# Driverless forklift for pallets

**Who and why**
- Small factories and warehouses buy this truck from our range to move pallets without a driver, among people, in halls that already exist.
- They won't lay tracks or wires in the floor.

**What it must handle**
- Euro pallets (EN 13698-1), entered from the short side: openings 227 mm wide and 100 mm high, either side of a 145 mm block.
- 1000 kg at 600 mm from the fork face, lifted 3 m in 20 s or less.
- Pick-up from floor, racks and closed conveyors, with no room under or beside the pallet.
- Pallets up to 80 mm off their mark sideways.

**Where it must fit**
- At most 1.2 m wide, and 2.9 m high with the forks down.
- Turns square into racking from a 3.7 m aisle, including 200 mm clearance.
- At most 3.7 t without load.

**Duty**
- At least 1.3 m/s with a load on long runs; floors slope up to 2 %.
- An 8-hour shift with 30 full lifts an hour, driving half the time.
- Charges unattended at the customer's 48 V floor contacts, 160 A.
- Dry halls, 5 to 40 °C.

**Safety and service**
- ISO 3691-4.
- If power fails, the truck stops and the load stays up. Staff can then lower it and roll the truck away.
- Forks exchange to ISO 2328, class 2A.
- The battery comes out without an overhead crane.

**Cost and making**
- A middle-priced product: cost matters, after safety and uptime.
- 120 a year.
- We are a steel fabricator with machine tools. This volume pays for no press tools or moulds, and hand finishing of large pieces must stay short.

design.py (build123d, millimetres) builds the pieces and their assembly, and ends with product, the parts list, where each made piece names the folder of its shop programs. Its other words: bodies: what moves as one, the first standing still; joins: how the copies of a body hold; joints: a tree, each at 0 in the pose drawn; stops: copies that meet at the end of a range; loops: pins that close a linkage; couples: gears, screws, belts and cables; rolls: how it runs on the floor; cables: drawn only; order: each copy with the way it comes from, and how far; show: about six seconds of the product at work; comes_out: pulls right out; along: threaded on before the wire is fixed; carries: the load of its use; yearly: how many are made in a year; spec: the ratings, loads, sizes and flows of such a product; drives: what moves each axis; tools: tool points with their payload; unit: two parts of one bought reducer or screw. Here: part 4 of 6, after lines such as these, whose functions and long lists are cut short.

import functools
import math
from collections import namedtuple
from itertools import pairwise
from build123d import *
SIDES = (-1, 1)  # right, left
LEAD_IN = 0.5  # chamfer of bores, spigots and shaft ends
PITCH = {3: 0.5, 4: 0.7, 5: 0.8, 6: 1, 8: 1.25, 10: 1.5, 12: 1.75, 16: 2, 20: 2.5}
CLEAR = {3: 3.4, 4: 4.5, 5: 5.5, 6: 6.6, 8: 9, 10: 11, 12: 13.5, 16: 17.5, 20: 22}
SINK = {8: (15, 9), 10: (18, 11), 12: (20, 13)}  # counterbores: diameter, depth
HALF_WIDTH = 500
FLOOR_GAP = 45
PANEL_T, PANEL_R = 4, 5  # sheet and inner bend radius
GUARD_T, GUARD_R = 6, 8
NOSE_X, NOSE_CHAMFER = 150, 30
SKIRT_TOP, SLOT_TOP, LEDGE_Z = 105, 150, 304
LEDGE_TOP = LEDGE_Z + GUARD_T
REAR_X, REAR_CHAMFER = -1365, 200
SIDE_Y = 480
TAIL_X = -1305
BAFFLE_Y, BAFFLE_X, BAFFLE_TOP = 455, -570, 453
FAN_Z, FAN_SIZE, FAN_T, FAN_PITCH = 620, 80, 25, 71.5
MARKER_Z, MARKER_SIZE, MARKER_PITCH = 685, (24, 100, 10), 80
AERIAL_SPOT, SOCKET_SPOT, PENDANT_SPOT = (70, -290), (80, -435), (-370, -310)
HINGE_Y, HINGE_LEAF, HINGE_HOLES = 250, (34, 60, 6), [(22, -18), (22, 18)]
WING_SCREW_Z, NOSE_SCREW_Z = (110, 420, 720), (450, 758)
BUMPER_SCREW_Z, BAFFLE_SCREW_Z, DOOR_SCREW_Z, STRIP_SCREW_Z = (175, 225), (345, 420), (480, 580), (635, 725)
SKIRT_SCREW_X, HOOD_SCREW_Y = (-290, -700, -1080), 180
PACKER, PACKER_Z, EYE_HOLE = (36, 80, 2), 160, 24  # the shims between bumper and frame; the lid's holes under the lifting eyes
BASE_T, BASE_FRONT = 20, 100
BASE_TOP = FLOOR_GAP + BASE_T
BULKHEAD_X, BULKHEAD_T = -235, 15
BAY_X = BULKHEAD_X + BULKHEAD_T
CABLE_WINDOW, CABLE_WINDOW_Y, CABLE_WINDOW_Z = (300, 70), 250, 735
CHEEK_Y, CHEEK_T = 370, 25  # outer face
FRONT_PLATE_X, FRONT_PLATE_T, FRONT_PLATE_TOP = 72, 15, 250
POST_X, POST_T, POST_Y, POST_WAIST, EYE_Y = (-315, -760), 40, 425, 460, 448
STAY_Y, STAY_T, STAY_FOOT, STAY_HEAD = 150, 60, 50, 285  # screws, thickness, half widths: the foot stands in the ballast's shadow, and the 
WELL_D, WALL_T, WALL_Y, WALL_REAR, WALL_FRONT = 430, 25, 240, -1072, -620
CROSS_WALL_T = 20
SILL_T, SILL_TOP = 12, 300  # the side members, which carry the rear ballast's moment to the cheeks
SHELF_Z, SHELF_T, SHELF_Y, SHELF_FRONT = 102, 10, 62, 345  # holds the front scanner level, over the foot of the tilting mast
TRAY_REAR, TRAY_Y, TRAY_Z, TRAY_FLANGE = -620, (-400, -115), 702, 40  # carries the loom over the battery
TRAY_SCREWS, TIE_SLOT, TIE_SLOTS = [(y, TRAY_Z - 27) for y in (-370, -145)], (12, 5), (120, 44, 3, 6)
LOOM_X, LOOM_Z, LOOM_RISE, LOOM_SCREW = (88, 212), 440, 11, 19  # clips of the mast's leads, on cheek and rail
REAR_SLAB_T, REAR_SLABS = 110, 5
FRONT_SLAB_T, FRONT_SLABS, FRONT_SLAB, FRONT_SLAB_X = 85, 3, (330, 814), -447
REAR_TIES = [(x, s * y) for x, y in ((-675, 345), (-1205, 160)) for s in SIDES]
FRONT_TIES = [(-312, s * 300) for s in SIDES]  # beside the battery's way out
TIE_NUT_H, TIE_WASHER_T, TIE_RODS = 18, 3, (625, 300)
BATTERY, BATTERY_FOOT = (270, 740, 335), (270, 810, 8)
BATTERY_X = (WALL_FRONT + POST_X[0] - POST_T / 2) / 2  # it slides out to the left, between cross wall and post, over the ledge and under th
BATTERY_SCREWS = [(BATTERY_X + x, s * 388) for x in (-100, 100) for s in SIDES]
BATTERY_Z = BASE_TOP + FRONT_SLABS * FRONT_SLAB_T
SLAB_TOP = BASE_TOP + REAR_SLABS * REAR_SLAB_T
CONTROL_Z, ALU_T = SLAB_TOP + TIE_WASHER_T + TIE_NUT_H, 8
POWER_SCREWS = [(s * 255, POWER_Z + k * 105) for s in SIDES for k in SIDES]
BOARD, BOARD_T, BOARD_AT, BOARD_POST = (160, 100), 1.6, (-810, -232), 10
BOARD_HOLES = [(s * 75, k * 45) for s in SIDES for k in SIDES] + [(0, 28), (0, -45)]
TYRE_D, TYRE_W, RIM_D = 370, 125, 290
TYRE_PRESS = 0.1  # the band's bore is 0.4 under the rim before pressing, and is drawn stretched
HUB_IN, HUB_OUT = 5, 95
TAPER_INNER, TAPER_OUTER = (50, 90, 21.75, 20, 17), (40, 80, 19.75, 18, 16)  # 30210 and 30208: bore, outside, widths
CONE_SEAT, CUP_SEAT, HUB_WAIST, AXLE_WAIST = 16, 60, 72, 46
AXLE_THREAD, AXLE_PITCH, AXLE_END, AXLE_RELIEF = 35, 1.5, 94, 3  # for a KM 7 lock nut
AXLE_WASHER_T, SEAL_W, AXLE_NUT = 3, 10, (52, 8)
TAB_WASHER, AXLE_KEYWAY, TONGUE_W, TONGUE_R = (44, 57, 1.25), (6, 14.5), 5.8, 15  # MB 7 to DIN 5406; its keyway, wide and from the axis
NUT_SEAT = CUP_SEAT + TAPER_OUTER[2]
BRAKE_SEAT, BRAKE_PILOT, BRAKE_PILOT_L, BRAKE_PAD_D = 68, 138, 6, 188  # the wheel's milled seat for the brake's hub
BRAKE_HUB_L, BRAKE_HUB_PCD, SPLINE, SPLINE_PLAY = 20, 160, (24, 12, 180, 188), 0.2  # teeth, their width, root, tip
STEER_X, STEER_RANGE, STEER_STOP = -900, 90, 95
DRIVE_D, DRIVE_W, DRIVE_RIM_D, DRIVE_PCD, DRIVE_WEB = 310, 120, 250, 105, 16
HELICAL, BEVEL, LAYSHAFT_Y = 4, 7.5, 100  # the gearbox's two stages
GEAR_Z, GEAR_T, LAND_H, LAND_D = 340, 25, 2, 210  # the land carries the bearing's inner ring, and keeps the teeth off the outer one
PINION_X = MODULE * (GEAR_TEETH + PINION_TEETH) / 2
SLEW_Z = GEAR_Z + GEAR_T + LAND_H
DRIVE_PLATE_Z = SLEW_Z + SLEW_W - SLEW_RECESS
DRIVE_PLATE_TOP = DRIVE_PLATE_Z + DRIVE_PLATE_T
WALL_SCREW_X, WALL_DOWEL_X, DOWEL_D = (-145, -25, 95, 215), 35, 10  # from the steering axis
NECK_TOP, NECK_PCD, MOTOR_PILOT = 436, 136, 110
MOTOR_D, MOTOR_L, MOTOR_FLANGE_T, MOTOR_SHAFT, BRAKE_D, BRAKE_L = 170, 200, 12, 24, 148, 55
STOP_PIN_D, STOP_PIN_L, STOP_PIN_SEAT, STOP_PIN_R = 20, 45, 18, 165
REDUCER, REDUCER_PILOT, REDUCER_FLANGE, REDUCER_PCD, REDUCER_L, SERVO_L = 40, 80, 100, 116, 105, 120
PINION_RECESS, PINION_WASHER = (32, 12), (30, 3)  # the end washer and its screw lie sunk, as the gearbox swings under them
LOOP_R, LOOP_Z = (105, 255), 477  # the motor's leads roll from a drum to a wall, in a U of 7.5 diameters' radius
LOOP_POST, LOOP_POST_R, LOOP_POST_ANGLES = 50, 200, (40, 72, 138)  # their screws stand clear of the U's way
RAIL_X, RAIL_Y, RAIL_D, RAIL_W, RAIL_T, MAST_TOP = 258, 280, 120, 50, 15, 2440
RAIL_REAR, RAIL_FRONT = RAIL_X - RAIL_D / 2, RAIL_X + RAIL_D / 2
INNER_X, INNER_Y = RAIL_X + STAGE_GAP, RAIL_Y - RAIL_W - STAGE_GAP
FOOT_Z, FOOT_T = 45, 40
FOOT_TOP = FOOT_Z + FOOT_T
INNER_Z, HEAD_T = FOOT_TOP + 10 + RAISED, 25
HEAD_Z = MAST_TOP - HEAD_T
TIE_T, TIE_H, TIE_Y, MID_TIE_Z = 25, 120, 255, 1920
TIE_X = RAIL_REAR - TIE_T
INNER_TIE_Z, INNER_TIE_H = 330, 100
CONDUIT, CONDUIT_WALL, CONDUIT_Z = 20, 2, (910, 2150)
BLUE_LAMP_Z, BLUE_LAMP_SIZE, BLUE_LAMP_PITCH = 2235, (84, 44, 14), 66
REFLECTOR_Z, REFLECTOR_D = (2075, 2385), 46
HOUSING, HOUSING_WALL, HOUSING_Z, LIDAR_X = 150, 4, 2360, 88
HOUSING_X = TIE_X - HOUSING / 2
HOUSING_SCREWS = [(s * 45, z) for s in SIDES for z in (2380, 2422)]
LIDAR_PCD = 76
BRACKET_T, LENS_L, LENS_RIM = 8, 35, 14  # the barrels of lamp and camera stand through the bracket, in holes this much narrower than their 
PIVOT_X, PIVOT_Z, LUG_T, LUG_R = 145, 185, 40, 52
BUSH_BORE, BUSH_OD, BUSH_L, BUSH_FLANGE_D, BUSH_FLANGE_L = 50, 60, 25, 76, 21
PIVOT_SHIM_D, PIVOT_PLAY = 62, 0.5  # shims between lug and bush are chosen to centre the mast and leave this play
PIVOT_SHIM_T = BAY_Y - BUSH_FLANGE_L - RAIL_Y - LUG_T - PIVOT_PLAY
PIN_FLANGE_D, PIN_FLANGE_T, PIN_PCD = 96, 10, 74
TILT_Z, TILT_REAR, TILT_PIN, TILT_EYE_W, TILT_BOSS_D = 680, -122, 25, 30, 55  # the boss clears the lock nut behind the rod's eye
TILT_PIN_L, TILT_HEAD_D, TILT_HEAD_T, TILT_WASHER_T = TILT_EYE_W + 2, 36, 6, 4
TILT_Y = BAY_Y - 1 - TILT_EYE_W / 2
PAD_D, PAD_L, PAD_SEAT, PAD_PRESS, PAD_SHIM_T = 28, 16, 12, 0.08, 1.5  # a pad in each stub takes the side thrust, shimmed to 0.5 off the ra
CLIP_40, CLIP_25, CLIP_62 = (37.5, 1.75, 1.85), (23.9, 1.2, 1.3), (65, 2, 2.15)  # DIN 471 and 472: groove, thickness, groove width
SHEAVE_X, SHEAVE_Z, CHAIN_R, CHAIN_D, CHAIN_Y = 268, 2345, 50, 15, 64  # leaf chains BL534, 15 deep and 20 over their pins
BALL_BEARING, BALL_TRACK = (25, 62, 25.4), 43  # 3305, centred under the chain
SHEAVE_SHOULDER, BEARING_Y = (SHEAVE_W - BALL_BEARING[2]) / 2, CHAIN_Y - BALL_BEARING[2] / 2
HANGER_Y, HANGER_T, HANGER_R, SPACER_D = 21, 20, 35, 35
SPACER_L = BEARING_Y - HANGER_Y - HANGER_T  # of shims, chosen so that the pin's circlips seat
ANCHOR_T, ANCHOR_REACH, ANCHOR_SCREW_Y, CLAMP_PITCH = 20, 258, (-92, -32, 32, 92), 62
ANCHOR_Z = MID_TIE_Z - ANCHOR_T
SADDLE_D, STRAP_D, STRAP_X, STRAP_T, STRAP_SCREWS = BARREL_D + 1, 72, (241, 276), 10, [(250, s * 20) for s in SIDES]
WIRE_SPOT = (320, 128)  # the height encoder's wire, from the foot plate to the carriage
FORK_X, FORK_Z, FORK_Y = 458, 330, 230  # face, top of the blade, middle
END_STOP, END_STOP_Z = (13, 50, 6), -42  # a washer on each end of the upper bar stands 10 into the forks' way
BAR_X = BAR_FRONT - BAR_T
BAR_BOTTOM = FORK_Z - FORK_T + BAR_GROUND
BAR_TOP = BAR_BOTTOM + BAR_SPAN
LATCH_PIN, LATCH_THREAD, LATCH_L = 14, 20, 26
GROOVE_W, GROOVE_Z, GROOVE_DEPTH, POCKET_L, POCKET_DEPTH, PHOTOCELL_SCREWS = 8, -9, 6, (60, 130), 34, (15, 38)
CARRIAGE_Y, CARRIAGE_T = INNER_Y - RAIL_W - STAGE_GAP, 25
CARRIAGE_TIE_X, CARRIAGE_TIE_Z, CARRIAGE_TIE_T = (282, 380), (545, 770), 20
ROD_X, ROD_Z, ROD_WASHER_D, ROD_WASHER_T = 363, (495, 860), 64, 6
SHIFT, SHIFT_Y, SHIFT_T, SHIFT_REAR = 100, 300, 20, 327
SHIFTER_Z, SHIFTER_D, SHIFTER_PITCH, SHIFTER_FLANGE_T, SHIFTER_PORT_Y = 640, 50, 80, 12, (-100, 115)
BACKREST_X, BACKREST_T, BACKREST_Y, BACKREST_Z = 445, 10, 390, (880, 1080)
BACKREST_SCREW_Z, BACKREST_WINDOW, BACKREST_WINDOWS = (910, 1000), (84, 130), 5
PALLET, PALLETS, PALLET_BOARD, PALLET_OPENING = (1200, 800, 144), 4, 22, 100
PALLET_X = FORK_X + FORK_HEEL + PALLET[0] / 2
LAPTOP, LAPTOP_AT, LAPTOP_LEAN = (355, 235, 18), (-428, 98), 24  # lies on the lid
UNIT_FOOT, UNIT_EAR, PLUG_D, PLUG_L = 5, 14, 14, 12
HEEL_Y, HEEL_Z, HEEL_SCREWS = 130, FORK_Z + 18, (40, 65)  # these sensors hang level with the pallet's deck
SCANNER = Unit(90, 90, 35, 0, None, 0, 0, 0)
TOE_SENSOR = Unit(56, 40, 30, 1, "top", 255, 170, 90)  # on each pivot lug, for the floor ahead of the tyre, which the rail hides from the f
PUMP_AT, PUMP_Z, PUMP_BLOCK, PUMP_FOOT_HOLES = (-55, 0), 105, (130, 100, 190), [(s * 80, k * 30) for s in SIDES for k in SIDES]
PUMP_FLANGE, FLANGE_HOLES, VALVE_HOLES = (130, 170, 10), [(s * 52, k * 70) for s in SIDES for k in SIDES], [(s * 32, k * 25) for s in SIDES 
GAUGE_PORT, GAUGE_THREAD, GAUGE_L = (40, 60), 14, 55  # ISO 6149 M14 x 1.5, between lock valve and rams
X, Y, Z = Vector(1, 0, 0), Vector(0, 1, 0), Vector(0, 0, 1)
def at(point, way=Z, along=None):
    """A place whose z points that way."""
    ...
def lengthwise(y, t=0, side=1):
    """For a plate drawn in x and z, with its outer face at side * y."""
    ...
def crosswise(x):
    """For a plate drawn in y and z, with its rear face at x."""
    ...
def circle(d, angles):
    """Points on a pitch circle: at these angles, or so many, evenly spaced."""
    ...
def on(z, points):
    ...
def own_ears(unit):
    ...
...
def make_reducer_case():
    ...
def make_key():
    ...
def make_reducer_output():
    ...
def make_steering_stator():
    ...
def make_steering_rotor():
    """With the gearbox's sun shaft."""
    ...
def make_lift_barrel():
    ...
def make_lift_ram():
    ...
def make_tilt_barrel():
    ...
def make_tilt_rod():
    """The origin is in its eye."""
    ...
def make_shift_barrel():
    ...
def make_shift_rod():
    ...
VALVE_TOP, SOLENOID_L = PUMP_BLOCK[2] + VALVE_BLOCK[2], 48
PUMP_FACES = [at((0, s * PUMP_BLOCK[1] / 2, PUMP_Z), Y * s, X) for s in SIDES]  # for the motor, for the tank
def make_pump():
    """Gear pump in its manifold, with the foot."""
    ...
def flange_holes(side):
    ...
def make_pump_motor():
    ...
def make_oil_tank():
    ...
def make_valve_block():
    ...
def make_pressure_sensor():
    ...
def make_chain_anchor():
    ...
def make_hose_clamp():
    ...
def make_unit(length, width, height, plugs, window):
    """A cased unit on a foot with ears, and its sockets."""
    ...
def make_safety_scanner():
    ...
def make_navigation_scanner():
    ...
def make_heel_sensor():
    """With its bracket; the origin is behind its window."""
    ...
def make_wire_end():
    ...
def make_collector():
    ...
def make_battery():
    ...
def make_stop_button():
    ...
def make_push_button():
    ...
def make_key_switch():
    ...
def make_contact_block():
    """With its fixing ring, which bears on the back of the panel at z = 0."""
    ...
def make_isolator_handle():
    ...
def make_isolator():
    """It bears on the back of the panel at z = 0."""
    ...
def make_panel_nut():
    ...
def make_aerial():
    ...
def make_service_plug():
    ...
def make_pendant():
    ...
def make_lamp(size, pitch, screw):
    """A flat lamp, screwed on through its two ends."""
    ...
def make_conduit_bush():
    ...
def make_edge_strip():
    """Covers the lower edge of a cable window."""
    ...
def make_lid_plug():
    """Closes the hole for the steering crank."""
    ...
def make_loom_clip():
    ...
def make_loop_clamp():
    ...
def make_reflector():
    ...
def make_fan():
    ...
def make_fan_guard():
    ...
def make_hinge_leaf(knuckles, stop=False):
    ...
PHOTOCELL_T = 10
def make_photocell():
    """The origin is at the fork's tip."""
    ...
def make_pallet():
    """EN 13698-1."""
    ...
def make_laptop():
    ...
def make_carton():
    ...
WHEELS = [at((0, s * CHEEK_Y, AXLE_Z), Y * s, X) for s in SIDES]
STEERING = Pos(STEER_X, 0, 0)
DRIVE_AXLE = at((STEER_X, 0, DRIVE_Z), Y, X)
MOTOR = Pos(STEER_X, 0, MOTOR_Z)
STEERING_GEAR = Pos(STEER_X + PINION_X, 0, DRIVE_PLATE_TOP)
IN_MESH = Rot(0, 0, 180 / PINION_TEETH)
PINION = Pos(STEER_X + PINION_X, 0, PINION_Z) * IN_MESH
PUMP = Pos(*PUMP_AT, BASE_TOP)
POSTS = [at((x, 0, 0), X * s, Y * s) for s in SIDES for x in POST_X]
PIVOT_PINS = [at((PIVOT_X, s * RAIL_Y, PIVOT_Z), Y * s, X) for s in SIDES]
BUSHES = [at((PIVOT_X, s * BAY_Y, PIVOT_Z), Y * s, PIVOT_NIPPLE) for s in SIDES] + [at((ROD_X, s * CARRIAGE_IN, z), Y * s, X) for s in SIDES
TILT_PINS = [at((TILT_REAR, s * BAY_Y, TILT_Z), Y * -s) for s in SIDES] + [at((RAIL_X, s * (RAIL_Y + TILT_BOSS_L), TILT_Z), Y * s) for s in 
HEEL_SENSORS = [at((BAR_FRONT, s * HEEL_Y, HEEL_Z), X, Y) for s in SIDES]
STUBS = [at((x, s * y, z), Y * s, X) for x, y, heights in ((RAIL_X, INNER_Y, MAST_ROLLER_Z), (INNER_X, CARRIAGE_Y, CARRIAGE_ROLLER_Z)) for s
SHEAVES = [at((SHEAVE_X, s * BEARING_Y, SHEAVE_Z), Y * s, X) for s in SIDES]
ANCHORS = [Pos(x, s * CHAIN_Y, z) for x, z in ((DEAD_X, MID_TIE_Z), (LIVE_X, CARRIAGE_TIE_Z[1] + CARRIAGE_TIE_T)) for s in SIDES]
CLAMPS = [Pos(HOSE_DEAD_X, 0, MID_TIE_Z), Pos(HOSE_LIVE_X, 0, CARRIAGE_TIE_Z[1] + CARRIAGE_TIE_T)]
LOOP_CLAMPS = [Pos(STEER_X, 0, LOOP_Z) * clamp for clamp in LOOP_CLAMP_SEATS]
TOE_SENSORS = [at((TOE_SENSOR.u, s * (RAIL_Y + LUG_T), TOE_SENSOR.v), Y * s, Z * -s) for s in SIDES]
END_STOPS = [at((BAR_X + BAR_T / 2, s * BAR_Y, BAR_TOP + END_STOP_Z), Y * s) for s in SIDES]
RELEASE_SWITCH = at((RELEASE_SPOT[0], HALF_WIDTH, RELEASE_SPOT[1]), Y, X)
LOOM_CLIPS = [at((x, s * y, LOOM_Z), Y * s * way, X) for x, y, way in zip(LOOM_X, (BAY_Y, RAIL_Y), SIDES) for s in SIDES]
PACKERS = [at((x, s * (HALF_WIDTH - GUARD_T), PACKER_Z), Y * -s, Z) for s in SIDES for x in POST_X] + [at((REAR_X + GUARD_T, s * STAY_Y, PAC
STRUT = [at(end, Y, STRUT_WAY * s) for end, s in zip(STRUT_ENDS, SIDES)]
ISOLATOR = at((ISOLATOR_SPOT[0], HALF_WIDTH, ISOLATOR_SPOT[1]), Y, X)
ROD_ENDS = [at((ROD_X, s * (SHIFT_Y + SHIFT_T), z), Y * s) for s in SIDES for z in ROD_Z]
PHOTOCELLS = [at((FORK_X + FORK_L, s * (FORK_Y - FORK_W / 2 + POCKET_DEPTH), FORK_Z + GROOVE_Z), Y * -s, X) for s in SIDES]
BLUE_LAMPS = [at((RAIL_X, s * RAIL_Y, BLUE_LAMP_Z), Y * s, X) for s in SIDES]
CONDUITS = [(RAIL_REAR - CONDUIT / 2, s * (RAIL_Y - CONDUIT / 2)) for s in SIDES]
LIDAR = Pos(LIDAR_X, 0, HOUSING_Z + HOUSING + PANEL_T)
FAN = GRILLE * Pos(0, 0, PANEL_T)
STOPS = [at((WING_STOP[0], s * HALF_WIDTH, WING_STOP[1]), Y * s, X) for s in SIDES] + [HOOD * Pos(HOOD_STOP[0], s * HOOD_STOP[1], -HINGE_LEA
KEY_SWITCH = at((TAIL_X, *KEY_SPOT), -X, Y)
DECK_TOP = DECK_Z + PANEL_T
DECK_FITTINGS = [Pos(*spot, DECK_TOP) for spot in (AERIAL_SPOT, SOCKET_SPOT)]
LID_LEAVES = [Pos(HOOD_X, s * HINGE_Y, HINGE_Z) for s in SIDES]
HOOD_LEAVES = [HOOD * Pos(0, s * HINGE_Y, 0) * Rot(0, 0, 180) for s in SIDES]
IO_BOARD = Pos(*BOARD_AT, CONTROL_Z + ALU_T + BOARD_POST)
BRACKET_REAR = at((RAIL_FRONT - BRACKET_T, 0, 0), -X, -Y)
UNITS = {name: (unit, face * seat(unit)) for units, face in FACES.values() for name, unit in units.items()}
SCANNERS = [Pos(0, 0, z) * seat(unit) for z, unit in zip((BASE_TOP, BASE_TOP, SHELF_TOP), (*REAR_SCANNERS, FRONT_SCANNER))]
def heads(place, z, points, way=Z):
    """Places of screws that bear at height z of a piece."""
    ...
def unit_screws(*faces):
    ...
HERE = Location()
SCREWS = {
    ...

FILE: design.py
    "Loop drum screw": ("ISO4762", 5, 16, heads(STEERING, LOOP_Z - DRUM_SINK[1], DRUM_SCREWS)),
    "Loop tray screw": ("ISO7380", 6, 12, heads(STEERING, LOOP_Z, LOOP_POSTS)),
    "Home switch screw": ("ISO4762", 5, 12, unit_screws("drive")),
    "Wall screw": ("ISO4762", 12, 50, heads(STEERING, DRIVE_PLATE_TOP, WALL_SCREWS)),
    "Pump screw": ("ISO4762", 10, 30, heads(HERE, BASE_TOP + 12, PUMP_SCREWS)),
    "Pump flange screw": ("ISO4762", 8, 120, heads(PUMP * PUMP_FACES[0], PUMP_FLANGE[2], FLANGE_HOLES)),
    "Valve screw": ("ISO4762", 8, 90, heads(PUMP, VALVE_TOP, VALVE_HOLES)),
    "Power plate screw": ("ISO4762", 8, 20, heads(crosswise(BAY_X), ALU_T, POWER_SCREWS)),
    "Power unit screw": ("ISO4762", 5, 12, unit_screws("power")),
    "Release unit screw": ("ISO4762", 5, 12, unit_screws("bulkhead")),
    "Battery screw": ("ISO4762", 12, 30, heads(HERE, BATTERY_Z + BATTERY_FOOT[2], BATTERY_SCREWS)),
    "Control unit screw": ("ISO4762", 5, 12, unit_screws("control")),
    "Base unit screw": ("ISO4762", 5, 12, unit_screws("base") + [p for scanner in SCANNERS for p in heads(scanner, UNIT_FOOT, own_ears(SCANNER))]),
    "Collector screw": ("ISO4762", 5, 12, unit_screws("under")),
    "Board screw": ("ISO4762", 3, 6, heads(IO_BOARD, BOARD_T, BOARD_HOLES)),
    "Tray screw": ("ISO4762", 6, 16, heads(crosswise(BULKHEAD_X), -PANEL_T, TRAY_SCREWS, -Z)),
    "Loom clip screw": ("ISO4762", 5, 12, [clip * Pos(LOOM_SCREW, 0, 4) for clip in LOOM_CLIPS]),
    "Wing screw": ("ISO7380", 6, 16, [at((BULKHEAD_X + BULKHEAD_T / 2, s * HALF_WIDTH, z), Y * s) for s in SIDES for z in WING_SCREW_Z]
                   + [at((NOSE_X, s * (CHEEK_Y - CHEEK_T / 2), z), X) for s in SIDES for z in NOSE_SCREW_Z]),
    "Marker screw": ("ISO7380", 4, 16, [p for m in MARKERS for p in heads(m, MARKER_SIZE[2], [(0, s * MARKER_PITCH / 2) for s in SIDES])]),
    "Skirt screw": ("ISO7380", 8, 20, [at((x, s * HALF_WIDTH, FLOOR_GAP + BASE_T / 2), Y * s) for s in SIDES for x in SKIRT_SCREW_X]
                    + [at((REAR_X, s * STAY_Y, FLOOR_GAP + BASE_T / 2), -X) for s in SIDES]),
    "Bumper screw": ("ISO7380", 8, 25, [at((x, s * HALF_WIDTH, z), Y * s) for s in SIDES for x in POST_X for z in BUMPER_SCREW_Z]
                     + [at((REAR_X, s * STAY_Y, z), -X) for s in SIDES for z in BUMPER_SCREW_Z]),
    "Baffle screw": ("ISO7380", 6, 16, [at((POST_X[0], s * BAFFLE_Y, z), Y * s) for s in SIDES for z in BAFFLE_SCREW_Z]),
    "Panel screw": ("ISO7380", 6, 16, [at((x, s * SIDE_Y, z), Y * s) for s in SIDES for x in POST_X for z in DOOR_SCREW_Z + STRIP_SCREW_Z]),
    "Deck screw": ("ISO7380", 6, 16, heads(HERE, DECK_TOP, DECK_SCREWS)),
    "Hood screw": ("ISO7380", 6, 12, [at((TAIL_X - PANEL_T, s * HOOD_SCREW_Y, HOOD_SCREW_Z), -X) for s in SIDES]),
    "Hinge screw": ("ISO7380", 4, 10, [p for leaf in LID_LEAVES + HOOD_LEAVES for p in heads(leaf, 0, HINGE_HOLES)]),
    "Fan screw": ("ISO4762", 4, 30, heads(FAN, FAN_T + 1, FAN_HOLES)),
    "Pivot screw": ("ISO4762", 8, 30, [p for pin in PIVOT_PINS for p in heads(pin, -PIN_FLANGE_T, circle(PIN_PCD, DIAGONAL), -Z)]),
    "Tilt screw": ("ISO4762", 8, 80, [pin * Pos(0, 0, TILT_PIN_L + TILT_HEAD_T) for pin in TILT_PINS]),
    "Strap screw": ("ISO4762", 8, 25, heads(HERE, MID_TIE_Z + STRAP_T, STRAP_SCREWS)),
    "Barrel screw": ("ISO4762", 12, 45, heads(HERE, FOOT_Z + SINK[12][1], RAMS, -Z)),
    "Ram screw": ("ISO4762", 12, 45, heads(HERE, MAST_TOP, RAMS)),
    "Anchor plate screw": ("ISO4762", 12, 45, heads(HERE, ANCHOR_Z, ANCHOR_SCREWS, -Z)),
    "Clamp screw": ("ISO4762", 5, 35, [p for clamp in CLAMPS for p in heads(clamp, 24, [(0, s * CLAMP_PITCH / 2) for s in SIDES])]),
    "Foot unit screw": ("ISO4762", 5, 12, unit_screws("foot")),
    "Toe sensor screw": ("ISO4762", 5, 12, [p for sensor in TOE_SENSORS for p in heads(sensor, UNIT_FOOT, own_ears(TOE_SENSOR))]),
    "Bracket unit screw": ("ISO4762", 5, 12, unit_screws("bracket")),
    "Housing screw": ("ISO4762", 8, 30, heads(crosswise(RAIL_REAR), -SINK[8][1], HOUSING_SCREWS)),
    "Scanner screw": ("ISO4762", 5, 12, heads(LIDAR, -PANEL_T, circle(LIDAR_PCD, DIAGONAL), -Z)),
    "Blue lamp screw": ("ISO7380", 5, 20, [p for lamp in BLUE_LAMPS for p in heads(lamp, BLUE_LAMP_SIZE[2], [(s * BLUE_LAMP_PITCH / 2, 0) for s in SIDES])]),
    "Shift barrel screw": ("ISO4762", 8, 30, [at((ROD_X, CARRIAGE_Y + SHIFTER_FLANGE_T, SHIFTER_Z + s * SHIFTER_PITCH / 2), Y) for s in SIDES]),
    "Shift rod screw": ("ISO4762", 12, 40, [at((ROD_X, SHIFT_Y + SHIFT_T, SHIFTER_Z), Y)]),
    "Guide rod screw": ("ISO4762", 16, 35, [end * Pos(0, 0, ROD_WASHER_T) for end in ROD_ENDS]),
    "Backrest screw": ("ISO7380", 8, 25, [at((BACKREST_X + BACKREST_T, s * (SHIFT_Y + SHIFT_T / 2), z), X) for s in SIDES for z in BACKREST_SCREW_Z]),
    "End stop screw": ("ISO4762", 12, 25, [stop * Pos(0, 0, END_STOP[2]) for stop in END_STOPS]),
    "Bar unit screw": ("ISO4762", 5, 12, unit_screws("lower bar", "upper bar") + [p for sensor in HEEL_SENSORS for p in heads(sensor, UNIT_FOOT, [(0, y) for y in HEEL_SCREWS])]),
    "Photocell screw": ("ISO4762", 3, 16, [p for cell in PHOTOCELLS for p in heads(cell, PHOTOCELL_T, [(-x, 0) for x in PHOTOCELL_SCREWS])]),
}


def many(places, piece):
    return [place * piece for place in places]


def screws(name):
    *size, places = SCREWS[name]
    return many(places, make_screw(*size))


def boxed(name):
    unit, place = UNITS[name]
    return place * make_unit(*unit[:5])


def on_wheels(z, piece, way=Z):
    return many([wheel * at((0, 0, z), way) for wheel in WHEELS], piece)


if __name__ == "__main__":
    assembly = Compound(children=[
        Pos(0, 0, FLOOR_GAP) * make_base_plate(),  # Base plate-1
        crosswise(BULKHEAD_X) * make_bulkhead(),  # Bulkhead-1
        *many([lengthwise(CHEEK_Y, CHEEK_T, s) for s in SIDES], make_cheek()),  # Cheek
        Pos(0, 0, BASE_TOP) * crosswise(FRONT_PLATE_X) * make_front_plate(),  # Front plate-1
        Pos(0, 0, SHELF_Z) * make_scanner_shelf(),  # Scanner shelf-1
        Pos(0, 0, BASE_TOP) * crosswise(WALL_FRONT - CROSS_WALL_T) * make_cross_wall(),  # Cross wall-1
        *many([STEERING * lengthwise(WALL_Y + WALL_T, WALL_T, s) for s in SIDES], make_drive_wall()),  # Drive wall
        *many([lengthwise(POST_Y, SILL_T, s) for s in SIDES], make_side_member()),  # Side member
        *many(POSTS, make_post()),  # Post
        crosswise(REAR_X + GUARD_T + PACKER[2]) * make_bumper_stay(),  # Bumper stay-1
        at(STRUT_ENDS[1], -Y, X) * make_strut_arm(),  # Strut arm-1
        *many(BUSHES, make_bush()),  # Bush
        *many([bush * NIPPLE for bush in BUSHES], make_grease_nipple()),  # Grease nipple
        *many([Pos(BULKHEAD_X, s * CABLE_WINDOW_Y, CABLE_WINDOW_Z - CABLE_WINDOW[1] / 2) for s in SIDES], make_edge_strip()),  # Edge strip
        Pos(0, 0, TRAY_Z) * make_cable_tray(),  # Cable tray-1
        *many(LOOM_CLIPS, make_loom_clip()),  # Loom clip
        *many([Pos(0, 0, BASE_TOP + k * REAR_SLAB_T) for k in range(REAR_SLABS)], make_rear_slab()),  # Rear slab
        *many([Pos(FRONT_SLAB_X, 0, BASE_TOP + k * FRONT_SLAB_T) for k in range(FRONT_SLABS)], make_front_slab()),  # Front slab
        *many(heads(HERE, FLOOR_GAP + TIE_RODS[0], REAR_TIES), make_rod(20, TIE_RODS[0])),  # Long tie rod
        *many(heads(HERE, FLOOR_GAP + TIE_RODS[1], FRONT_TIES), make_rod(20, TIE_RODS[1])),  # Short tie rod
        *many(heads(HERE, SLAB_TOP, REAR_TIES), ring(21, 37, TIE_WASHER_T)),  # Tie washer
        *many(heads(HERE, SLAB_TOP + TIE_WASHER_T, REAR_TIES) + heads(HERE, CONTROL_Z + ALU_T, REAR_TIES) + heads(HERE, BATTERY_Z, FRONT_TIES), make_nut(20)),  # Tie nut

        make_nose(),  # Nose-1
        Pos(0, 0, FLOOR_GAP) * make_skirt(),  # Skirt-1
        Pos(0, 0, SLOT_TOP) * make_bumper(),  # Bumper-1
        *many(PACKERS, make_packer()),  # Bumper shim
        Pos(0, 0, LEDGE_Z) * make_ledge(),  # Ledge-1
        Pos(0, 0, LEDGE_TOP) * make_tail(),  # Tail-1
        *many([lengthwise(SIDE_Y, PANEL_T, s) for s in SIDES], make_door()),  # Door
        *many([lengthwise(SIDE_Y, PANEL_T, s) for s in SIDES], make_side_strip()),  # Side strip
        *many([lengthwise(BAFFLE_Y, PANEL_T, s) for s in SIDES], make_air_baffle()),  # Air baffle
        make_front_deck(),  # Front deck-1
        Pos(0, 0, DECK_TOP) * make_lid(),  # Lid-1
        Pos(STEER_X + PINION_X, 0, DECK_TOP) * make_lid_plug(),  # Lid plug-1
        HOOD * make_hood(),  # Hood-1
        at(STRUT_ENDS[0], -Y, Plane(HOOD).z_dir) * make_strut_lug(),  # Strut lug-1
        *many(STRUT, make_strut_stud()),  # Strut stud
        STRUT[0] * make_strut_tube(),  # Strut tube-1
        STRUT[1] * make_strut_rod(),  # Strut rod-1
        *many(LID_LEAVES, make_hinge_leaf([(-30, -15), (15, 30)])),  # Lid leaf
        *many(HOOD_LEAVES, make_hinge_leaf([(-15, 15)], stop=True)),  # Hood leaf
        *many([at((TAIL_X + PANEL_T, s * HOOD_SCREW_Y, HOOD_SCREW_Z), X) for s in SIDES], make_clinch_nut()),  # Hood nut
        *many([Pos(x, s * EYE_Y, DECK_TOP) for s in SIDES for x in POST_X], make_eye_bolt()),  # Lifting eye

        *on_wheels(0, make_stub_axle()),  # Stub axle
        *on_wheels(0, make_wheel_centre()),  # Wheel centre
        *on_wheels(HUB_IN, make_tyre(TYRE_D, RIM_D - TYRE_PRESS, TYRE_W)),  # Tyre
        *on_wheels(HUB_IN + LEAD_IN, make_hub_seal()),  # Hub seal
        *on_wheels(CUP_SHOULDER, make_cup(TAPER_INNER), -Z),  # Inner bearing cup
        *on_wheels(CUP_SHOULDER, make_cone(TAPER_INNER), -Z),  # Inner bearing cone
        *on_wheels(CUP_SEAT, make_cup(TAPER_OUTER)),  # Outer bearing cup
        *on_wheels(CUP_SEAT, make_cone(TAPER_OUTER)),  # Outer bearing cone
        *on_wheels(NUT_SEAT, tongued_ring(56, AXLE_WASHER_T)),  # Axle washer
        *on_wheels(NUT_SEAT + AXLE_WASHER_T, make_tab_washer()),  # Tab washer
        *on_wheels(NUT_SEAT + AXLE_WASHER_T + TAB_WASHER[2], make_axle_nut()),  # Axle nut
        *on_wheels(HUB_OUT, make_hub_cap()),  # Hub cap
        *on_wheels(0, make_wheel_brake()),  # Wheel brake
        *on_wheels(0, make_wheel_brake_disc()),  # Wheel brake disc
        *on_wheels(BRAKE_SEAT - BRAKE_HUB_L, make_wheel_brake_hub()),  # Wheel brake hub

        Pos(STEER_X, 0, DRIVE_PLATE_Z) * make_drive_plate(),  # Drive plate-1
        *many(heads(STEERING, DRIVE_PLATE_Z - 16, WALL_DOWELS), make_rod(DOWEL_D, 40, Z)),  # Wall dowel
        *many(heads(STEERING, DRIVE_PLATE_TOP - STOP_PIN_SEAT, STOP_PINS), make_rod(STOP_PIN_D, STOP_PIN_L, Z)),  # Stop pin
        Pos(STEER_X, 0, SLEW_Z) * make_slew_ring(True),  # Slew outer ring-1
        Pos(STEER_X, 0, SLEW_Z) * make_slew_ring(False),  # Slew inner ring-1
        Pos(STEER_X, 0, GEAR_Z) * make_ring_gear(),  # Ring gear-1
        STEERING * make_gearbox_case(),  # Gearbox case-1
        DRIVE_AXLE * make_gearbox_output(),  # Gearbox output-1
        Pos(STEER_X, LAYSHAFT_Y, 0) * make_gearbox_layshaft(),  # Gearbox layshaft-1
        STEERING * make_gearbox_input(),  # Gearbox input-1
        DRIVE_AXLE * make_drive_rim(),  # Drive rim-1
        DRIVE_AXLE * Pos(0, 0, -DRIVE_W / 2) * make_tyre(DRIVE_D, DRIVE_RIM_D, DRIVE_W),  # Drive tyre-1
        Pos(STEER_X, 0, NECK_TOP) * make_motor_plate(),  # Motor plate-1
        MOTOR * make_traction_stator(),  # Traction stator-1
        MOTOR * make_traction_rotor(),  # Traction rotor-1
        MOTOR * Pos(0, 0, MOTOR_L) * make_brake(),  # Brake-1
        MOTOR * Pos(0, 0, MOTOR_L + 1) * ring(20, 114, 10),  # Brake disc-1
        MOTOR * Pos(0, 0, MOTOR_L + BRAKE_L) * make_encoder(58, X),  # Traction encoder-1
        *many(LOOP_CLAMPS, make_loop_clamp()),  # Loop clamp
        Pos(STEER_X, 0, DRUM_Z) * make_loop_drum(),  # Loop drum-1
        *many(heads(STEERING, DRIVE_PLATE_TOP, LOOP_POSTS), make_loop_post()),  # Loop post
        Pos(STEER_X, 0, LOOP_Z - PANEL_T) * make_loop_tray(),  # Loop tray-1
        Pos(STEER_X, 0, LOOP_Z) * make_loop_wall(),  # Loop wall-1
        STEERING_GEAR * make_reducer_case(),  # Reducer case-1
        STEERING_GEAR * IN_MESH * make_reducer_output(),  # Reducer output-1
        STEERING_GEAR * IN_MESH * make_key(),  # Pinion key-1
        PINION * make_pinion(),  # Pinion-1
        PINION * at((0, 0, PINION_RECESS[1]), -Z) * ring(8.4, *PINION_WASHER),  # Pinion washer-1
        STEERING_GEAR * Pos(0, 0, REDUCER_L) * make_steering_stator(),  # Steering stator-1
        STEERING_GEAR * Pos(0, 0, REDUCER_L) * make_steering_rotor(),  # Steering rotor-1
        STEERING_GEAR * Pos(0, 0, REDUCER_L + SERVO_L) * make_encoder(60, Y, 30),  # Steering encoder-1
        boxed("Home switch"),  # Home switch-1

        PUMP * make_pump(),  # Pump-1
        PUMP * make_pump_motor(),  # Pump motor-1
        PUMP * make_oil_tank(),  # Oil tank-1
        PUMP * make_valve_block(),  # Valve block-1
        PUMP * Pos(*GAUGE_PORT, VALVE_TOP) * make_pressure_sensor(),  # Pressure sensor-1
        *many([Pos(TILT_REAR, s * TILT_Y, TILT_Z) for s in SIDES], make_tilt_barrel()),  # Tilt barrel
        *many([Pos(RAIL_X, s * TILT_Y, TILT_Z) for s in SIDES], make_tilt_rod()),  # Tilt rod
        *many(TILT_PINS, make_tilt_pin()),  # Tilt pin
        *many([pin * at((0, 0, -CHEEK_T), -Z) for pin in TILT_PINS[:2]], ring(CLEAR[8], TILT_HEAD_D, TILT_WASHER_T)),  # Tilt washer
        *many([pin * at((0, 0, -CHEEK_T - TILT_WASHER_T), -Z) for pin in TILT_PINS[:2]], make_lock_nut()),  # Tilt nut

        Pos(BATTERY_X, 0, BATTERY_Z) * make_battery(),  # Battery-1
        UNITS["Charging collector"][1] * make_collector(),  # Charging collector-1
        crosswise(BAY_X) * make_power_plate(),  # Power plate-1
        boxed("Pump controller"),  # Pump controller-1
        boxed("Main contactor"),  # Main contactor-1
        boxed("Main fuse"),  # Main fuse-1
        boxed("Converter"),  # Converter-1
        boxed("Lift monitor"),  # Lift monitor-1
        boxed("Brake release"),  # Brake release-1
        RELEASE_SWITCH * make_key_switch(),  # Release switch-1
        RELEASE_SWITCH * Pos(0, 0, -PANEL_T) * make_contact_block(),  # Release contacts-1
        ISOLATOR * make_isolator_handle(),  # Isolator handle-1
        ISOLATOR * Pos(0, 0, -PANEL_T) * make_isolator(),  # Isolator-1
        Pos(0, 0, CONTROL_Z) * make_control_plate(),  # Control plate-1
        boxed("Traction controller"),  # Traction controller-1
        boxed("Steering controller"),  # Steering controller-1
        boxed("Navigation computer"),  # Navigation computer-1
        boxed("Safety controller"),  # Safety controller-1
        boxed("Network switch"),  # Network switch-1
        boxed("Radio"),  # Radio-1
        boxed("Vehicle controller"),  # Vehicle controller-1
        boxed("Fuse box"),  # Fuse box-1
        boxed("Drive monitor"),  # Drive monitor-1
        IO_BOARD * make_io_board(),  # IO board-1
        *many(heads(IO_BOARD, -BOARD_POST, BOARD_HOLES), make_standoff()),  # Standoff
        boxed("Code reader"),  # Code reader-1
        *many(SCANNERS, make_safety_scanner()),  # Safety scanner
        *many(STOPS, make_stop_button()),  # Stop button
        *many(BUTTONS, make_push_button()),  # Push button
        KEY_SWITCH * make_key_switch(),  # Key switch-1
        *many([p * Pos(0, 0, -PANEL_T) for p in STOPS], make_contact_block()),  # Stop contacts
        *many([p * Pos(0, 0, -PANEL_T) for p in BUTTONS], make_contact_block()),  # Button contacts
        KEY_SWITCH * Pos(0, 0, -PANEL_T) * make_contact_block(),  # Key contacts-1
        DECK_FITTINGS[0] * make_aerial(),  # Aerial-1
        DECK_FITTINGS[1] * make_service_plug(),  # Service plug-1
        *many([p * Pos(0, 0, -PANEL_T) for p in DECK_FITTINGS], make_panel_nut()),  # Panel nut
        Pos(*PENDANT_SPOT, DECK_TOP) * make_pendant(),  # Pendant-1
        *many([m * Rot(0, 0, 90) for m in MARKERS], make_lamp(MARKER_SIZE, MARKER_PITCH, 4)),  # Marker lamp
        FAN * make_fan(),  # Fan-1
        FAN * Pos(0, 0, FAN_T) * make_fan_guard(),  # Fan guard-1

        Pos(0, 0, FOOT_Z) * make_foot_plate(),  # Foot plate-1
        *many([at((RAIL_X, s * RAIL_Y, FOOT_TOP), Z, X * -s) for s in SIDES], make_outer_rail()),  # Outer rail
        Pos(TIE_X, 0, MAST_TOP) * make_top_tie(),  # Top tie-1
        Pos(TIE_X, 0, MID_TIE_Z) * make_mid_tie(),  # Mid tie-1
        *many([lengthwise(RAIL_Y + LUG_T, LUG_T, s) for s in SIDES], make_pivot_lug()),  # Pivot lug
        *many(PIVOT_PINS, make_pivot_pin()),  # Pivot pin
        *many([pin * Pos(0, 0, LUG_T) for pin in PIVOT_PINS], ring(BUSH_BORE + 0.1, PIVOT_SHIM_D, PIVOT_SHIM_T)),  # Pivot shim
        *many([at((RAIL_X, s * RAIL_Y, TILT_Z), Y * s) for s in SIDES], make_tilt_boss()),  # Tilt boss
        *many(heads(HERE, CONDUIT_Z[0], CONDUITS), make_conduit()),  # Conduit
        *many([at((*spot, z), Z * s, X) for spot in CONDUITS for s, z in zip(SIDES, CONDUIT_Z)], make_conduit_bush()),  # Conduit bush
        BRACKET_REAR * Pos(0, 0, -BRACKET_T) * make_lamp_bracket(),  # Lamp bracket-1
        boxed("Spot lamp"),  # Spot lamp-1
        boxed("Obstacle camera"),  # Obstacle camera-1
        boxed("Sounder"),  # Sounder-1
        *many(BLUE_LAMPS, make_lamp(BLUE_LAMP_SIZE, BLUE_LAMP_PITCH, 5)),  # Blue lamp
        *many([at((RAIL_X, s * RAIL_Y, z), Y * s) for s in SIDES for z in REFLECTOR_Z], make_reflector()),  # Reflector
        Pos(HOUSING_X, 0, HOUSING_Z) * make_scanner_housing(),  # Scanner housing-1
        *many(heads(crosswise(TIE_X), -HOUSING_WALL, HOUSING_SCREWS, -Z), make_lock_nut()),  # Housing nut
        Pos(HOUSING_X, 0, HOUSING_Z + HOUSING) * make_housing_cap(),  # Housing cap-1
        LIDAR * make_navigation_scanner(),  # Navigation scanner-1
        boxed("Height encoder"),  # Height encoder-1
        boxed("Tilt sensor"),  # Tilt sensor-1
        *many(TOE_SENSORS, make_unit(*TOE_SENSOR[:5])),  # Toe sensor
        *many(heads(HERE, FOOT_TOP, RAMS), make_lift_barrel()),  # Lift barrel
        *many(heads(HERE, FOOT_TOP, RAMS), make_lift_ram()),  # Lift ram
        Pos(0, 0, ANCHOR_Z) * make_anchor_plate(),  # Anchor plate-1
        Pos(0, 0, MID_TIE_Z) * make_barrel_strap(),  # Barrel strap-1
        *many(ANCHORS, make_chain_anchor()),  # Chain anchor
        *many([p * Pos(0, 0, z) for z in (0, -ANCHOR_T - NUT[16][1]) for p in ANCHORS], make_nut(16)),  # Anchor nut
        *many(CLAMPS, make_hose_clamp()),  # Hose clamp

        Pos(INNER_X, -INNER_Y, INNER_Z) * make_inner_rail_right(),  # Inner rail right-1
        Pos(INNER_X, INNER_Y, INNER_Z) * Rot(0, 0, 180) * make_inner_rail_left(),  # Inner rail left-1
        Pos(INNER_X - RAIL_D / 2, 0, INNER_TIE_Z) * make_inner_tie(),  # Inner tie-1
        Pos(0, 0, HEAD_Z) * make_head_plate(),  # Head plate-1
        *many([Pos(SHEAVE_X, 0, SHEAVE_Z) * lengthwise(HANGER_Y + HANGER_T, HANGER_T, s) for s in SIDES], make_hanger()),  # Hanger
        at((SHEAVE_X, 0, SHEAVE_Z), Y) * make_sheave_pin(),  # Sheave pin-1
        at((SHEAVE_X, 0, SHEAVE_Z), Y) * make_hose_sheave(),  # Hose sheave-1
        *many([p * Pos(0, 0, -SHEAVE_SHOULDER) for p in SHEAVES], make_chain_sheave()),  # Chain sheave
        *many([p * Pos(0, 0, -SPACER_L) for p in SHEAVES], ring(BALL_BEARING[0] + 0.1, SPACER_D, SPACER_L)),  # Sheave spacer
        *many(SHEAVES, ring(BALL_BEARING[0], BALL_TRACK, BALL_BEARING[2])),  # Sheave bearing inner
        *many(SHEAVES, ring(BALL_TRACK + 0.1, *BALL_BEARING[1:])),  # Sheave bearing outer
        *many([p * Pos(0, 0, BALL_BEARING[2]) for p in SHEAVES], make_circlip(CLIP_62, -5.5)),  # Sheave circlip
        *many([p * Pos(0, 0, BALL_BEARING[2]) for p in SHEAVES], make_circlip(CLIP_25, 3)),  # Pin circlip
        *many(STUBS, make_roller_stub()),  # Roller stub
        *many(STUBS, make_roller_core()),  # Roller core
        *many(STUBS, make_roller()),  # Roller
        *many([p * Pos(0, 0, STUB_CLIP) for p in STUBS], make_circlip(CLIP_40, 4.4)),  # Roller circlip
        *many([p * Pos(0, 0, PAD_FLOOR) for p in STUBS], ring(20, PAD_D - 0.1, PAD_SHIM_T)),  # Pad shim
        *many([p * Pos(0, 0, PAD_FLOOR + PAD_SHIM_T) for p in STUBS], make_thrust_pad()),  # Thrust pad

        *many([lengthwise(CARRIAGE_Y, CARRIAGE_T, s) for s in SIDES], make_carriage_plate()),  # Carriage plate
        *many([Pos(0, 0, z) for z in CARRIAGE_TIE_Z], make_carriage_tie()),  # Carriage tie
        Pos(*WIRE_SPOT, CARRIAGE_TIE_Z[0]) * make_wire_end(),  # Wire end-1
        Pos(ROD_X, 0, SHIFTER_Z) * make_shift_barrel(),  # Shift barrel-1
        Pos(ROD_X, 0, SHIFTER_Z) * make_shift_rod(),  # Shift rod-1
        *many([at((ROD_X, 0, z), Y) for z in ROD_Z], make_guide_rod()),  # Guide rod
        *many(ROD_ENDS, ring(17, ROD_WASHER_D, ROD_WASHER_T)),  # Rod washer
        *many([lengthwise(SHIFT_Y + SHIFT_T, SHIFT_T, s) for s in SIDES], make_shift_plate()),  # Shift plate
        Pos(BAR_X, 0, BAR_TOP) * make_upper_bar(),  # Upper bar-1
        Pos(BAR_X, 0, BAR_BOTTOM) * make_lower_bar(),  # Lower bar-1
        *many(END_STOPS, ring(*END_STOP)),  # End stop
        crosswise(BACKREST_X) * make_backrest(),  # Backrest-1
        Pos(FORK_X, -FORK_Y, FORK_Z) * make_fork_right(),  # Fork right-1
        Pos(FORK_X, FORK_Y, FORK_Z) * make_fork_left(),  # Fork left-1
        *many([Pos(FORK_X, s * FORK_Y, FORK_Z) * Pos(LATCH_MOUTH) for s in SIDES], make_fork_latch()),  # Fork latch
        *many(PHOTOCELLS, make_photocell()),  # Photocell
        boxed("Pallet camera"),  # Pallet camera-1
        *many(HEEL_SENSORS, make_heel_sensor()),  # Heel sensor
        boxed("Junction box"),  # Junction box-1
        *many([Pos(PALLET_X, 0, FORK_Z - PALLET_OPENING + k * PALLET[2]) for k in range(PALLETS)], make_pallet()),  # Pallet
        Pos(PALLET_X, 0, FORK_Z - PALLET_OPENING + PALLETS * PALLET[2]) * make_carton(),  # Carton-1
        Pos(*LAPTOP_AT, DECK_TOP) * make_laptop(),  # Laptop-1

        *screws("Axle screw"),  # Axle screw
        *screws("Hub cap screw"),  # Hub cap screw
        *screws("Wheel brake screw"),  # Wheel brake screw
        *screws("Brake hub screw"),  # Brake hub screw
        *screws("Slew screw"),  # Slew screw
        *screws("Ring gear screw"),  # Ring gear screw
        *screws("Gearbox screw"),  # Gearbox screw
        *screws("Drive wheel screw"),  # Drive wheel screw
        *screws("Neck screw"),  # Neck screw
        *screws("Motor screw"),  # Motor screw
        *screws("Reducer screw"),  # Reducer screw
        *screws("Pinion screw"),  # Pinion screw
        *screws("Loop clamp screw"),  # Loop clamp screw
        *screws("Loop drum screw"),  # Loop drum screw
        *screws("Loop tray screw"),  # Loop tray screw
        *screws("Home switch screw"),  # Home switch screw
        *screws("Wall screw"),  # Wall screw
        *screws("Pump screw"),  # Pump screw
        *screws("Pump flange screw"),  # Pump flange screw
        *screws("Valve screw"),  # Valve screw
        *screws("Power plate screw"),  # Power plate screw
        *screws("Power unit screw"),  # Power unit screw
        *screws("Release unit screw"),  # Release unit screw
        *screws("Battery screw"),  # Battery screw
        *screws("Control unit screw"),  # Control unit screw
        *screws("Base unit screw"),  # Base unit screw
        *screws("Collector screw"),  # Collector screw
        *screws("Board screw"),  # Board screw
        *screws("Tray screw"),  # Tray screw
        *screws("Loom clip screw"),  # Loom clip screw
        *screws("Wing screw"),  # Wing screw
        *screws("Marker screw"),  # Marker screw
        *screws("Skirt screw"),  # Skirt screw
        *screws("Bumper screw"),  # Bumper screw
        *screws("Baffle screw"),  # Baffle screw
        *screws("Panel screw"),  # Panel screw
        *screws("Deck screw"),  # Deck screw
        *screws("Hood screw"),  # Hood screw
        *screws("Hinge screw"),  # Hinge screw
        *screws("Fan screw"),  # Fan screw
        *screws("Pivot screw"),  # Pivot screw
        *screws("Tilt screw"),  # Tilt screw
        *screws("Strap screw"),  # Strap screw
        *screws("Barrel screw"),  # Barrel screw
        *screws("Ram screw"),  # Ram screw
        *screws("Anchor plate screw"),  # Anchor plate screw
        *screws("Clamp screw"),  # Clamp screw
        *screws("Foot unit screw"),  # Foot unit screw
        *screws("Toe sensor screw"),  # Toe sensor screw
        *screws("Bracket unit screw"),  # Bracket unit screw
        *screws("Housing screw"),  # Housing screw
        *screws("Scanner screw"),  # Scanner screw
        *screws("Blue lamp screw"),  # Blue lamp screw
        *screws("Shift barrel screw"),  # Shift barrel screw
        *screws("Shift rod screw"),  # Shift rod screw
        *screws("Guide rod screw"),  # Guide rod screw
        *screws("Backrest screw"),  # Backrest screw
        *screws("End stop screw"),  # End stop screw
        *screws("Bar unit screw"),  # Bar unit screw
        *screws("Photocell screw"),  # Photocell screw
    ])


# ---------------------------------------------------------------- product
def c(name, *numbers):
    """Names of copies: these numbers, or the first."""
    return [f"{name}-{n}" for n in numbers or (1,)]


def ones(*names):
    return [f"{name}-1" for name in names]


def twos(*names):
    return [f"{name}-{n}" for name in names for n in (1, 2)]


def upto(name, count, first=1):
    return c(name, *range(first, count + 1))


def every(*names):
    return [copy for name in names for copy in upto(name, len(SCREWS[name][3]))]


def thread(d, start, end, male=False, pitch=None):
    return {"male": male, "d": d, "pitch": pitch or PITCH[d], "from": list(start), "to": list(end)}


def tapped(d, points, way, depth):
    return [thread(d, p, Vector(p) + way * depth) for p in points]


def made(material, finish, *names):
    return {name: {"folder": name.lower().replace(" ", "_"), "material": material, "finish": finish} for name in names}


def bought(name, material, finish, grams, threads=None):
    return {"bought": name, "material": material, "finish": finish, "grams": grams, **({"threads": threads} if threads else {})}


def put(copies, way=Z, travel=900):
    return {"put": copies, "from": list(way), "travel": travel}


def group(name, *steps):
    return {"group": name, "steps": [s for step in steps for s in (step if isinstance(step, list) else [step])]}


def screw_in(name, *numbers):
    """One step for each direction that these screws go in."""
    _, _, length, places = SCREWS[name]
    ways = {}
    for n, place in enumerate(places, 1):
        if n in numbers or not numbers:
            ways.setdefault(tuple(round(v, 4) + 0 for v in Plane(place).z_dir), []).append(f"{name}-{n}")
    return [put(copies, way, length + 5) for way, copies in ways.items()]


def each_side(name, first=1, outward=1, travel=200):
    return [put(c(name, first + k), Y * s * outward, travel) for k, s in enumerate(SIDES)]


def panel_mount(front, back, place):
    way = Plane(place).z_dir
    return [put(front, way, 30), put(back, -way, 30)]


def hinge(name, on_body, moves, point, axis, **more):
    return {"name": name, "type": "hinge", "on": on_body, "moves": moves, "at": list(point), "axis": list(axis), **more}


def slide(name, on_body, moves, point, axis, low, high):
    return {"name": name, "type": "slide", "on": on_body, "moves": moves, "at": list(point), "axis": list(axis), "range": [low, high]}


RED, DARK_RED, BLACK, GREY = "#b3142e paint", "#7d1026 paint", "#17181a paint", "#b9bab4 paint"
S235, S355 = "mild steel S235", "structural steel S355"
HANDS = ("right", "left")
GEARBOX = "helical bevel wheel gearbox 30:1, 700 N m, oil filled"
TRACTION_MOTOR = "AC traction motor 48 V 3 kW 2800 rpm with spring brake 20 N m 24 V 30 W with release screws, and safety encoder"
STEERING_MOTOR = "steering servo motor 48 V 750 W with planetary gearbox 40:1 and hollow absolute safety encoder, through which the shaft ends in a 10 mm hexagon"
LIFT_CYLINDER = "single-acting hydraulic cylinder 40 x 1500 with hose-burst valve, 180 bar"
TILT_CYLINDER = "double-acting tilt cylinder, bore 50, rod 30, stroke 53, eyes 25 with spherical bearings, the rod's eye threaded with a lock nut, ports G3/8, 180 bar"
SHIFT_CYLINDER = "hydraulic cylinder 40/20 x 200, front flange, with position sensor, 180 bar"
SLEW_BEARING = "bolted crossed roller bearing 160 x 295 x 35, rings counterbored from opposite sides, static 173 kN"
DRIVE_WHEEL = "drive wheel 310 x 120, polyurethane on a steel centre, 2400 kg"
MAST_ROLLER = "sealed mast roller bearing 40 x 89.4 x 30"
INNER_BEARING, OUTER_BEARING = "taper roller bearing 30210, 50 x 90 x 21.75", "taper roller bearing 30208, 40 x 80 x 19.75"
HOOD_HINGE = "cast hinge 68 x 60 with a stop"
GAS_SPRING = "gas spring 6/15, stroke 150, length 365, 250 N, ball sockets"
WHEEL_BRAKE = "spring-applied wheel brake 150 N m, 228 x 68, with splined hub, released by 24 V 50 W"
SHEAVE_BEARING = "sealed double-row ball bearing 3305, 25 x 62 x 25.4, static 20 kN"
BATTERY_SWITCH = "lockable battery isolator switch 80 V 300 A, 22 mm, with an auxiliary contact"
FORK_ARM = "forged fork arm ISO 2330, class 2A, 1150 x 100 x 40, 1000 kg at 600 mm, with a sensor pocket"
STOP_BUTTON = "emergency stop button 22 mm, 32 mm head, twist release, two normally closed contacts 24 V 6 A"
PUSH_BUTTON = "push button 22 mm, momentary, one normally open contact 24 V 6 A"
KEY_LOCK = "key switch 22 mm, off, automatic and manual, one enable contact and two contacts for each mode, 24 V 6 A"
RELEASE_LOCK = "key switch 22 mm, spring return, two normally open contacts 24 V 6 A"
FIXING_RING = [thread(22, (0, 0, 0), (0, 0, -12), pitch=1.5)]
PANEL_STEM = [thread(22, (0, 0, -0.5), (0, 0, -PANEL_T - 10), True, 1.5)]

PIECES = {
    **made(S355, BLACK, "Base plate", "Bulkhead", "Cheek", "Front plate", "Cross wall", "Drive wall", "Side member", "Post", "Bumper stay", "Scanner shelf", "Strut arm", "Drive plate", "Motor plate",
           "Foot plate", "Outer rail", "Top tie", "Mid tie", "Pivot lug", "Tilt boss", "Anchor plate", "Barrel strap", "Inner rail right", "Inner rail left", "Inner tie", "Head plate", "Hanger",
           "Roller stub", "Carriage plate", "Carriage tie", "Shift plate", "Upper bar", "Lower bar"),
    **made(S235, BLACK, "Rear slab", "Front slab", "Conduit", "Lamp bracket", "Backrest", "Cable tray", "Loop tray", "Loop wall"),
    **made(S235, RED, "Nose", "Skirt", "Bumper", "Ledge", "Tail", "Door", "Side strip", "Front deck", "Lid", "Hood", "Strut lug"),
    **made(S235, DARK_RED, "Air baffle", "Scanner housing", "Housing cap"),
    **made("PA12", "grey plastic", "Loop drum"),
    **made("alloy steel 42CrMo4", "blackened steel", "Stub axle", "Pivot pin", "Tilt pin", "Sheave pin", "Ring gear"),
    **made("case-hardening steel 16MnCr5", "steel", "Pinion"),
    **made("steel C45", "blackened steel", "Chain sheave"),
    **made("hardened shaft steel", "ground steel", "Guide rod"),
    **made("cast iron", GREY, "Wheel centre"),
    **made("aluminium 6061-T6", GREY, "Hub cap"),
    **made("aluminium 5052-H32", "aluminium", "Control plate", "Power plate"),
    **made("phosphor bronze", "bronze", "Bush"),
    **made("acetal (POM)", "black plastic", "Hose sheave", "Thrust pad"),
    **made("FR4", "green", "IO board"),
    **{name: {"bought": f"{standard} M{d}x{length}"} for name, (standard, d, length, _) in SCREWS.items()},
    "Long tie rod": {"bought": f"ROD M20x{TIE_RODS[0]}"},
    "Short tie rod": {"bought": f"ROD M20x{TIE_RODS[1]}"},
    "Tie washer": {"bought": "ISO7089 M20"},
    "Tie nut": {"bought": "ISO4032 M20"},
    "Housing nut": {"bought": "ISO7040 M8"},
    "Tilt nut": {"bought": "ISO7040 M8"},
    "Hood nut": {"bought": "CLINCH M6"},
    "Anchor nut": {"bought": "ISO4032 M16"},
    "Wall dowel": {"bought": "ISO2338 10x40"},
    "Stop pin": {"bought": f"ISO2338 {STOP_PIN_D}x{STOP_PIN_L}"},
    "Sheave bearing inner": bought(SHEAVE_BEARING, "bearing steel 100Cr6", "ground steel", 130),
    "Sheave bearing outer": bought(SHEAVE_BEARING, "bearing steel 100Cr6", "ground steel", 220),
    "Sheave spacer": bought("pack of shim rings 25 x 35, DIN 988, 7 to 13 thick, chosen at assembly", "steel", "steel", 38),
    "Pivot shim": bought("pack of shim rings 50 x 62, DIN 988, 0.5 to 7 thick, chosen at assembly", "steel", "steel", 29),
    "Pad shim": bought("pack of shim rings 20 x 28, DIN 988, 0.1 to 4 thick, chosen at assembly", "steel", "steel", 3.5),
    "Bumper shim": bought("slotted shim 80 x 36, 0.5 to 4 thick, chosen at assembly", "steel", "zinc steel", 35),
    "Pinion washer": bought("shaft end washer 8.4 x 30 x 3", "steel", "zinc steel", 15),
    "Sheave circlip": {**bought("circlip for a 62 bore, DIN 472", "spring steel", "blackened spring steel", 11), "flexible": True},
    "Pin circlip": {**bought("circlip for a 25 shaft, DIN 471", "spring steel", "blackened spring steel", 2), "flexible": True},
    "Roller circlip": {**bought("circlip for a 40 shaft, DIN 471", "spring steel", "blackened spring steel", 6), "flexible": True},
    "Rod washer": bought("shaft end washer 17 x 64 x 6", "steel", "blackened steel", 140),
    "Tilt washer": bought("shaft end washer 9 x 36 x 4", "steel", "zinc steel", 30),
    "End stop": bought("shaft end washer 13 x 50 x 6", "steel", "blackened steel", 86),
    "Axle washer": bought("hardened thrust washer 35 x 56 x 3 with an inner tongue", "steel", "steel", 35),
    "Tab washer": bought("tab washer MB 7, DIN 5406", "steel DC01", "steel", 10),
    "Axle nut": bought("shaft nut KM 7, M35 x 1.5, DIN 981", "steel", "steel", 70, [thread(AXLE_THREAD, (0, 0, 0), (0, 0, 8), pitch=AXLE_PITCH)]),
    "Lifting eye": bought("swivel eye bolt M20, turns into the line of pull, 2300 kg in any direction", "forged alloy steel", "blackened steel", 419, [thread(20, (0, 0, 0), (0, 0, -30), True)]),
    "Standoff": bought("brass board spacer M3, 10 high, with a 6 mm stud", "brass", "brass", 2.2, [thread(3, (0, 0, -0.75), (0, 0, -6), True), thread(3, (0, 0, 10), (0, 0, 4))]),
    "Loop post": bought("steel spacer M6, 50 high, with a 10 mm stud", "steel", "zinc steel", 33, [thread(6, (0, 0, -1), (0, 0, -10), True), thread(6, (0, 0, LOOP_POST), (0, 0, LOOP_POST - 14))]),
    "Pinion key": bought("feather key 6 x 6, 32 long, DIN 6885 form A", "steel C45", "steel", 9),
    "Grease nipple": bought("straight cone-head lubricating nipple M6", "zinc steel", "zinc steel", 3.1, [thread(6, (0, 0, -5.5), (0, 0, 0), True)]),
    "Lid leaf": bought(HOOD_HINGE, "stainless steel 316", "black paint", 85),
    "Hood leaf": bought(HOOD_HINGE, "stainless steel 316", "black paint", 95),
    "Strut stud": bought(GAS_SPRING, "zinc steel", "zinc steel", 6, [thread(6, (0, 0, 0), (0, 0, -10), True)]),
    "Strut tube": bought(GAS_SPRING, S235, "black paint", 90),
    "Strut rod": bought(GAS_SPRING, "steel C35", "chrome", 47),
    **{f"Fork {hand}": bought(f"{FORK_ARM}, {hand}", "alloy steel 42CrMo4", BLACK, 48000,
                              tapped(3, photocell_holes(s), Y * s, 9) + [thread(LATCH_THREAD, LATCH_MOUTH, Vector(LATCH_MOUTH) - Z * (LATCH_L + 2), pitch=1.5)]) for s, hand in zip(SIDES, HANDS)},
    "Fork latch": bought("fork latch, sprung pin 14 in a sleeve M20 x 1.5", "steel", "zinc steel", 100, [thread(LATCH_THREAD, (0, 0, 0), (0, 0, -LATCH_L), True, 1.5)]),
    "Wheel brake": bought(WHEEL_BRAKE, "steel", "zinc steel", 10200, tapped(8, on(0, WHEEL_BRAKE_SCREWS), Z, 20)),
    "Wheel brake disc": bought(WHEEL_BRAKE, "steel", "dark grey paint", 600),
    "Wheel brake hub": bought(WHEEL_BRAKE, "steel", "blackened steel", 1700),
    "Tyre": bought("press-on tyre 370 x 125 x 290, non-marking polyurethane on a steel band bored 289.6 H8, 2500 kg", "polyurethane", "#3f7257 rubber", 11000),
    "Hub seal": bought("rotary shaft seal 70 x 90 x 10, type A, nbr", "rubber NBR", "black rubber", 50),
    "Inner bearing cup": bought(INNER_BEARING, "bearing steel 100Cr6", "ground steel", 178),
    "Inner bearing cone": bought(INNER_BEARING, "bearing steel 100Cr6", "ground steel", 362),
    "Outer bearing cup": bought(OUTER_BEARING, "bearing steel 100Cr6", "ground steel", 139),
    "Outer bearing cone": bought(OUTER_BEARING, "bearing steel 100Cr6", "ground steel", 285),
    "Roller core": bought(MAST_ROLLER, "bearing steel 100Cr6", "ground steel", 300),
    "Roller": bought(MAST_ROLLER, "bearing steel 100Cr6", "blackened steel", 760),
    "Slew outer ring": bought(SLEW_BEARING, "bearing steel", "ground steel", 6546),
    "Slew inner ring": bought(SLEW_BEARING, "bearing steel", "ground steel", 4854),
    "Gearbox case": bought(GEARBOX, "ductile iron", "#4a4d52 paint", 27000, tapped(8, on(NECK_TOP, circle(NECK_PCD, 6)), -Z, 20)),
    "Gearbox output": bought(GEARBOX, "steel", "steel", 7500, tapped(12, on(DRIVE_WEB / 2, circle(DRIVE_PCD, 6)), Z, 16)),
    "Gearbox layshaft": bought(GEARBOX, "steel", "steel", 3000),
    "Gearbox input": bought(GEARBOX, "steel", "steel", 800),
    "Drive rim": bought(DRIVE_WHEEL, "steel", GREY, 13000),
    "Drive tyre": bought(DRIVE_WHEEL, "polyurethane", "#8a4a22 rubber", 3900),
    "Traction stator": bought(TRACTION_MOTOR, "aluminium", "aluminium", 16000, tapped(5, LOOP_LUG_HOLES, -Z, 14) + tapped(5, DRUM_HOLES, -Z, MOTOR_FLANGE_T)),
    "Traction rotor": bought(TRACTION_MOTOR, "steel", "steel", 9000),
    "Brake": bought(TRACTION_MOTOR, "steel", "zinc steel", 4500),
    "Brake disc": bought(TRACTION_MOTOR, "steel", "dark grey paint", 400),
    "Traction encoder": bought(TRACTION_MOTOR, "aluminium", "black plastic", 200),
    "Reducer case": bought(STEERING_MOTOR, "steel", "zinc steel", 3200),
    "Reducer output": bought(STEERING_MOTOR, "steel", "steel", 1500, tapped(8, [SHAFT_END], Z, 20)),
    "Steering stator": bought(STEERING_MOTOR, "aluminium", "black paint", 2100),
    "Steering rotor": bought(STEERING_MOTOR, "steel", "steel", 900),
    "Steering encoder": bought(STEERING_MOTOR, "aluminium", "black plastic", 200),
    "Pump": bought("gear pump 5.5 cm3 in its manifold, with check valve and relief valve 140 bar", "aluminium", "aluminium", 7000, tapped(8, on(PUMP_BLOCK[2], VALVE_HOLES), -Z, 24)),
    "Pump motor": bought("AC pump motor 48 V 4 kW 2900 rpm, with coupling", "steel", "black paint", 18000),
    "Oil tank": bought("oil tank 9 l with breather and suction filter, filled with 8 l", "steel", "grey paint", 11000, tapped(8, flange_holes(1), Y, PUMP_FLANGE[2])),
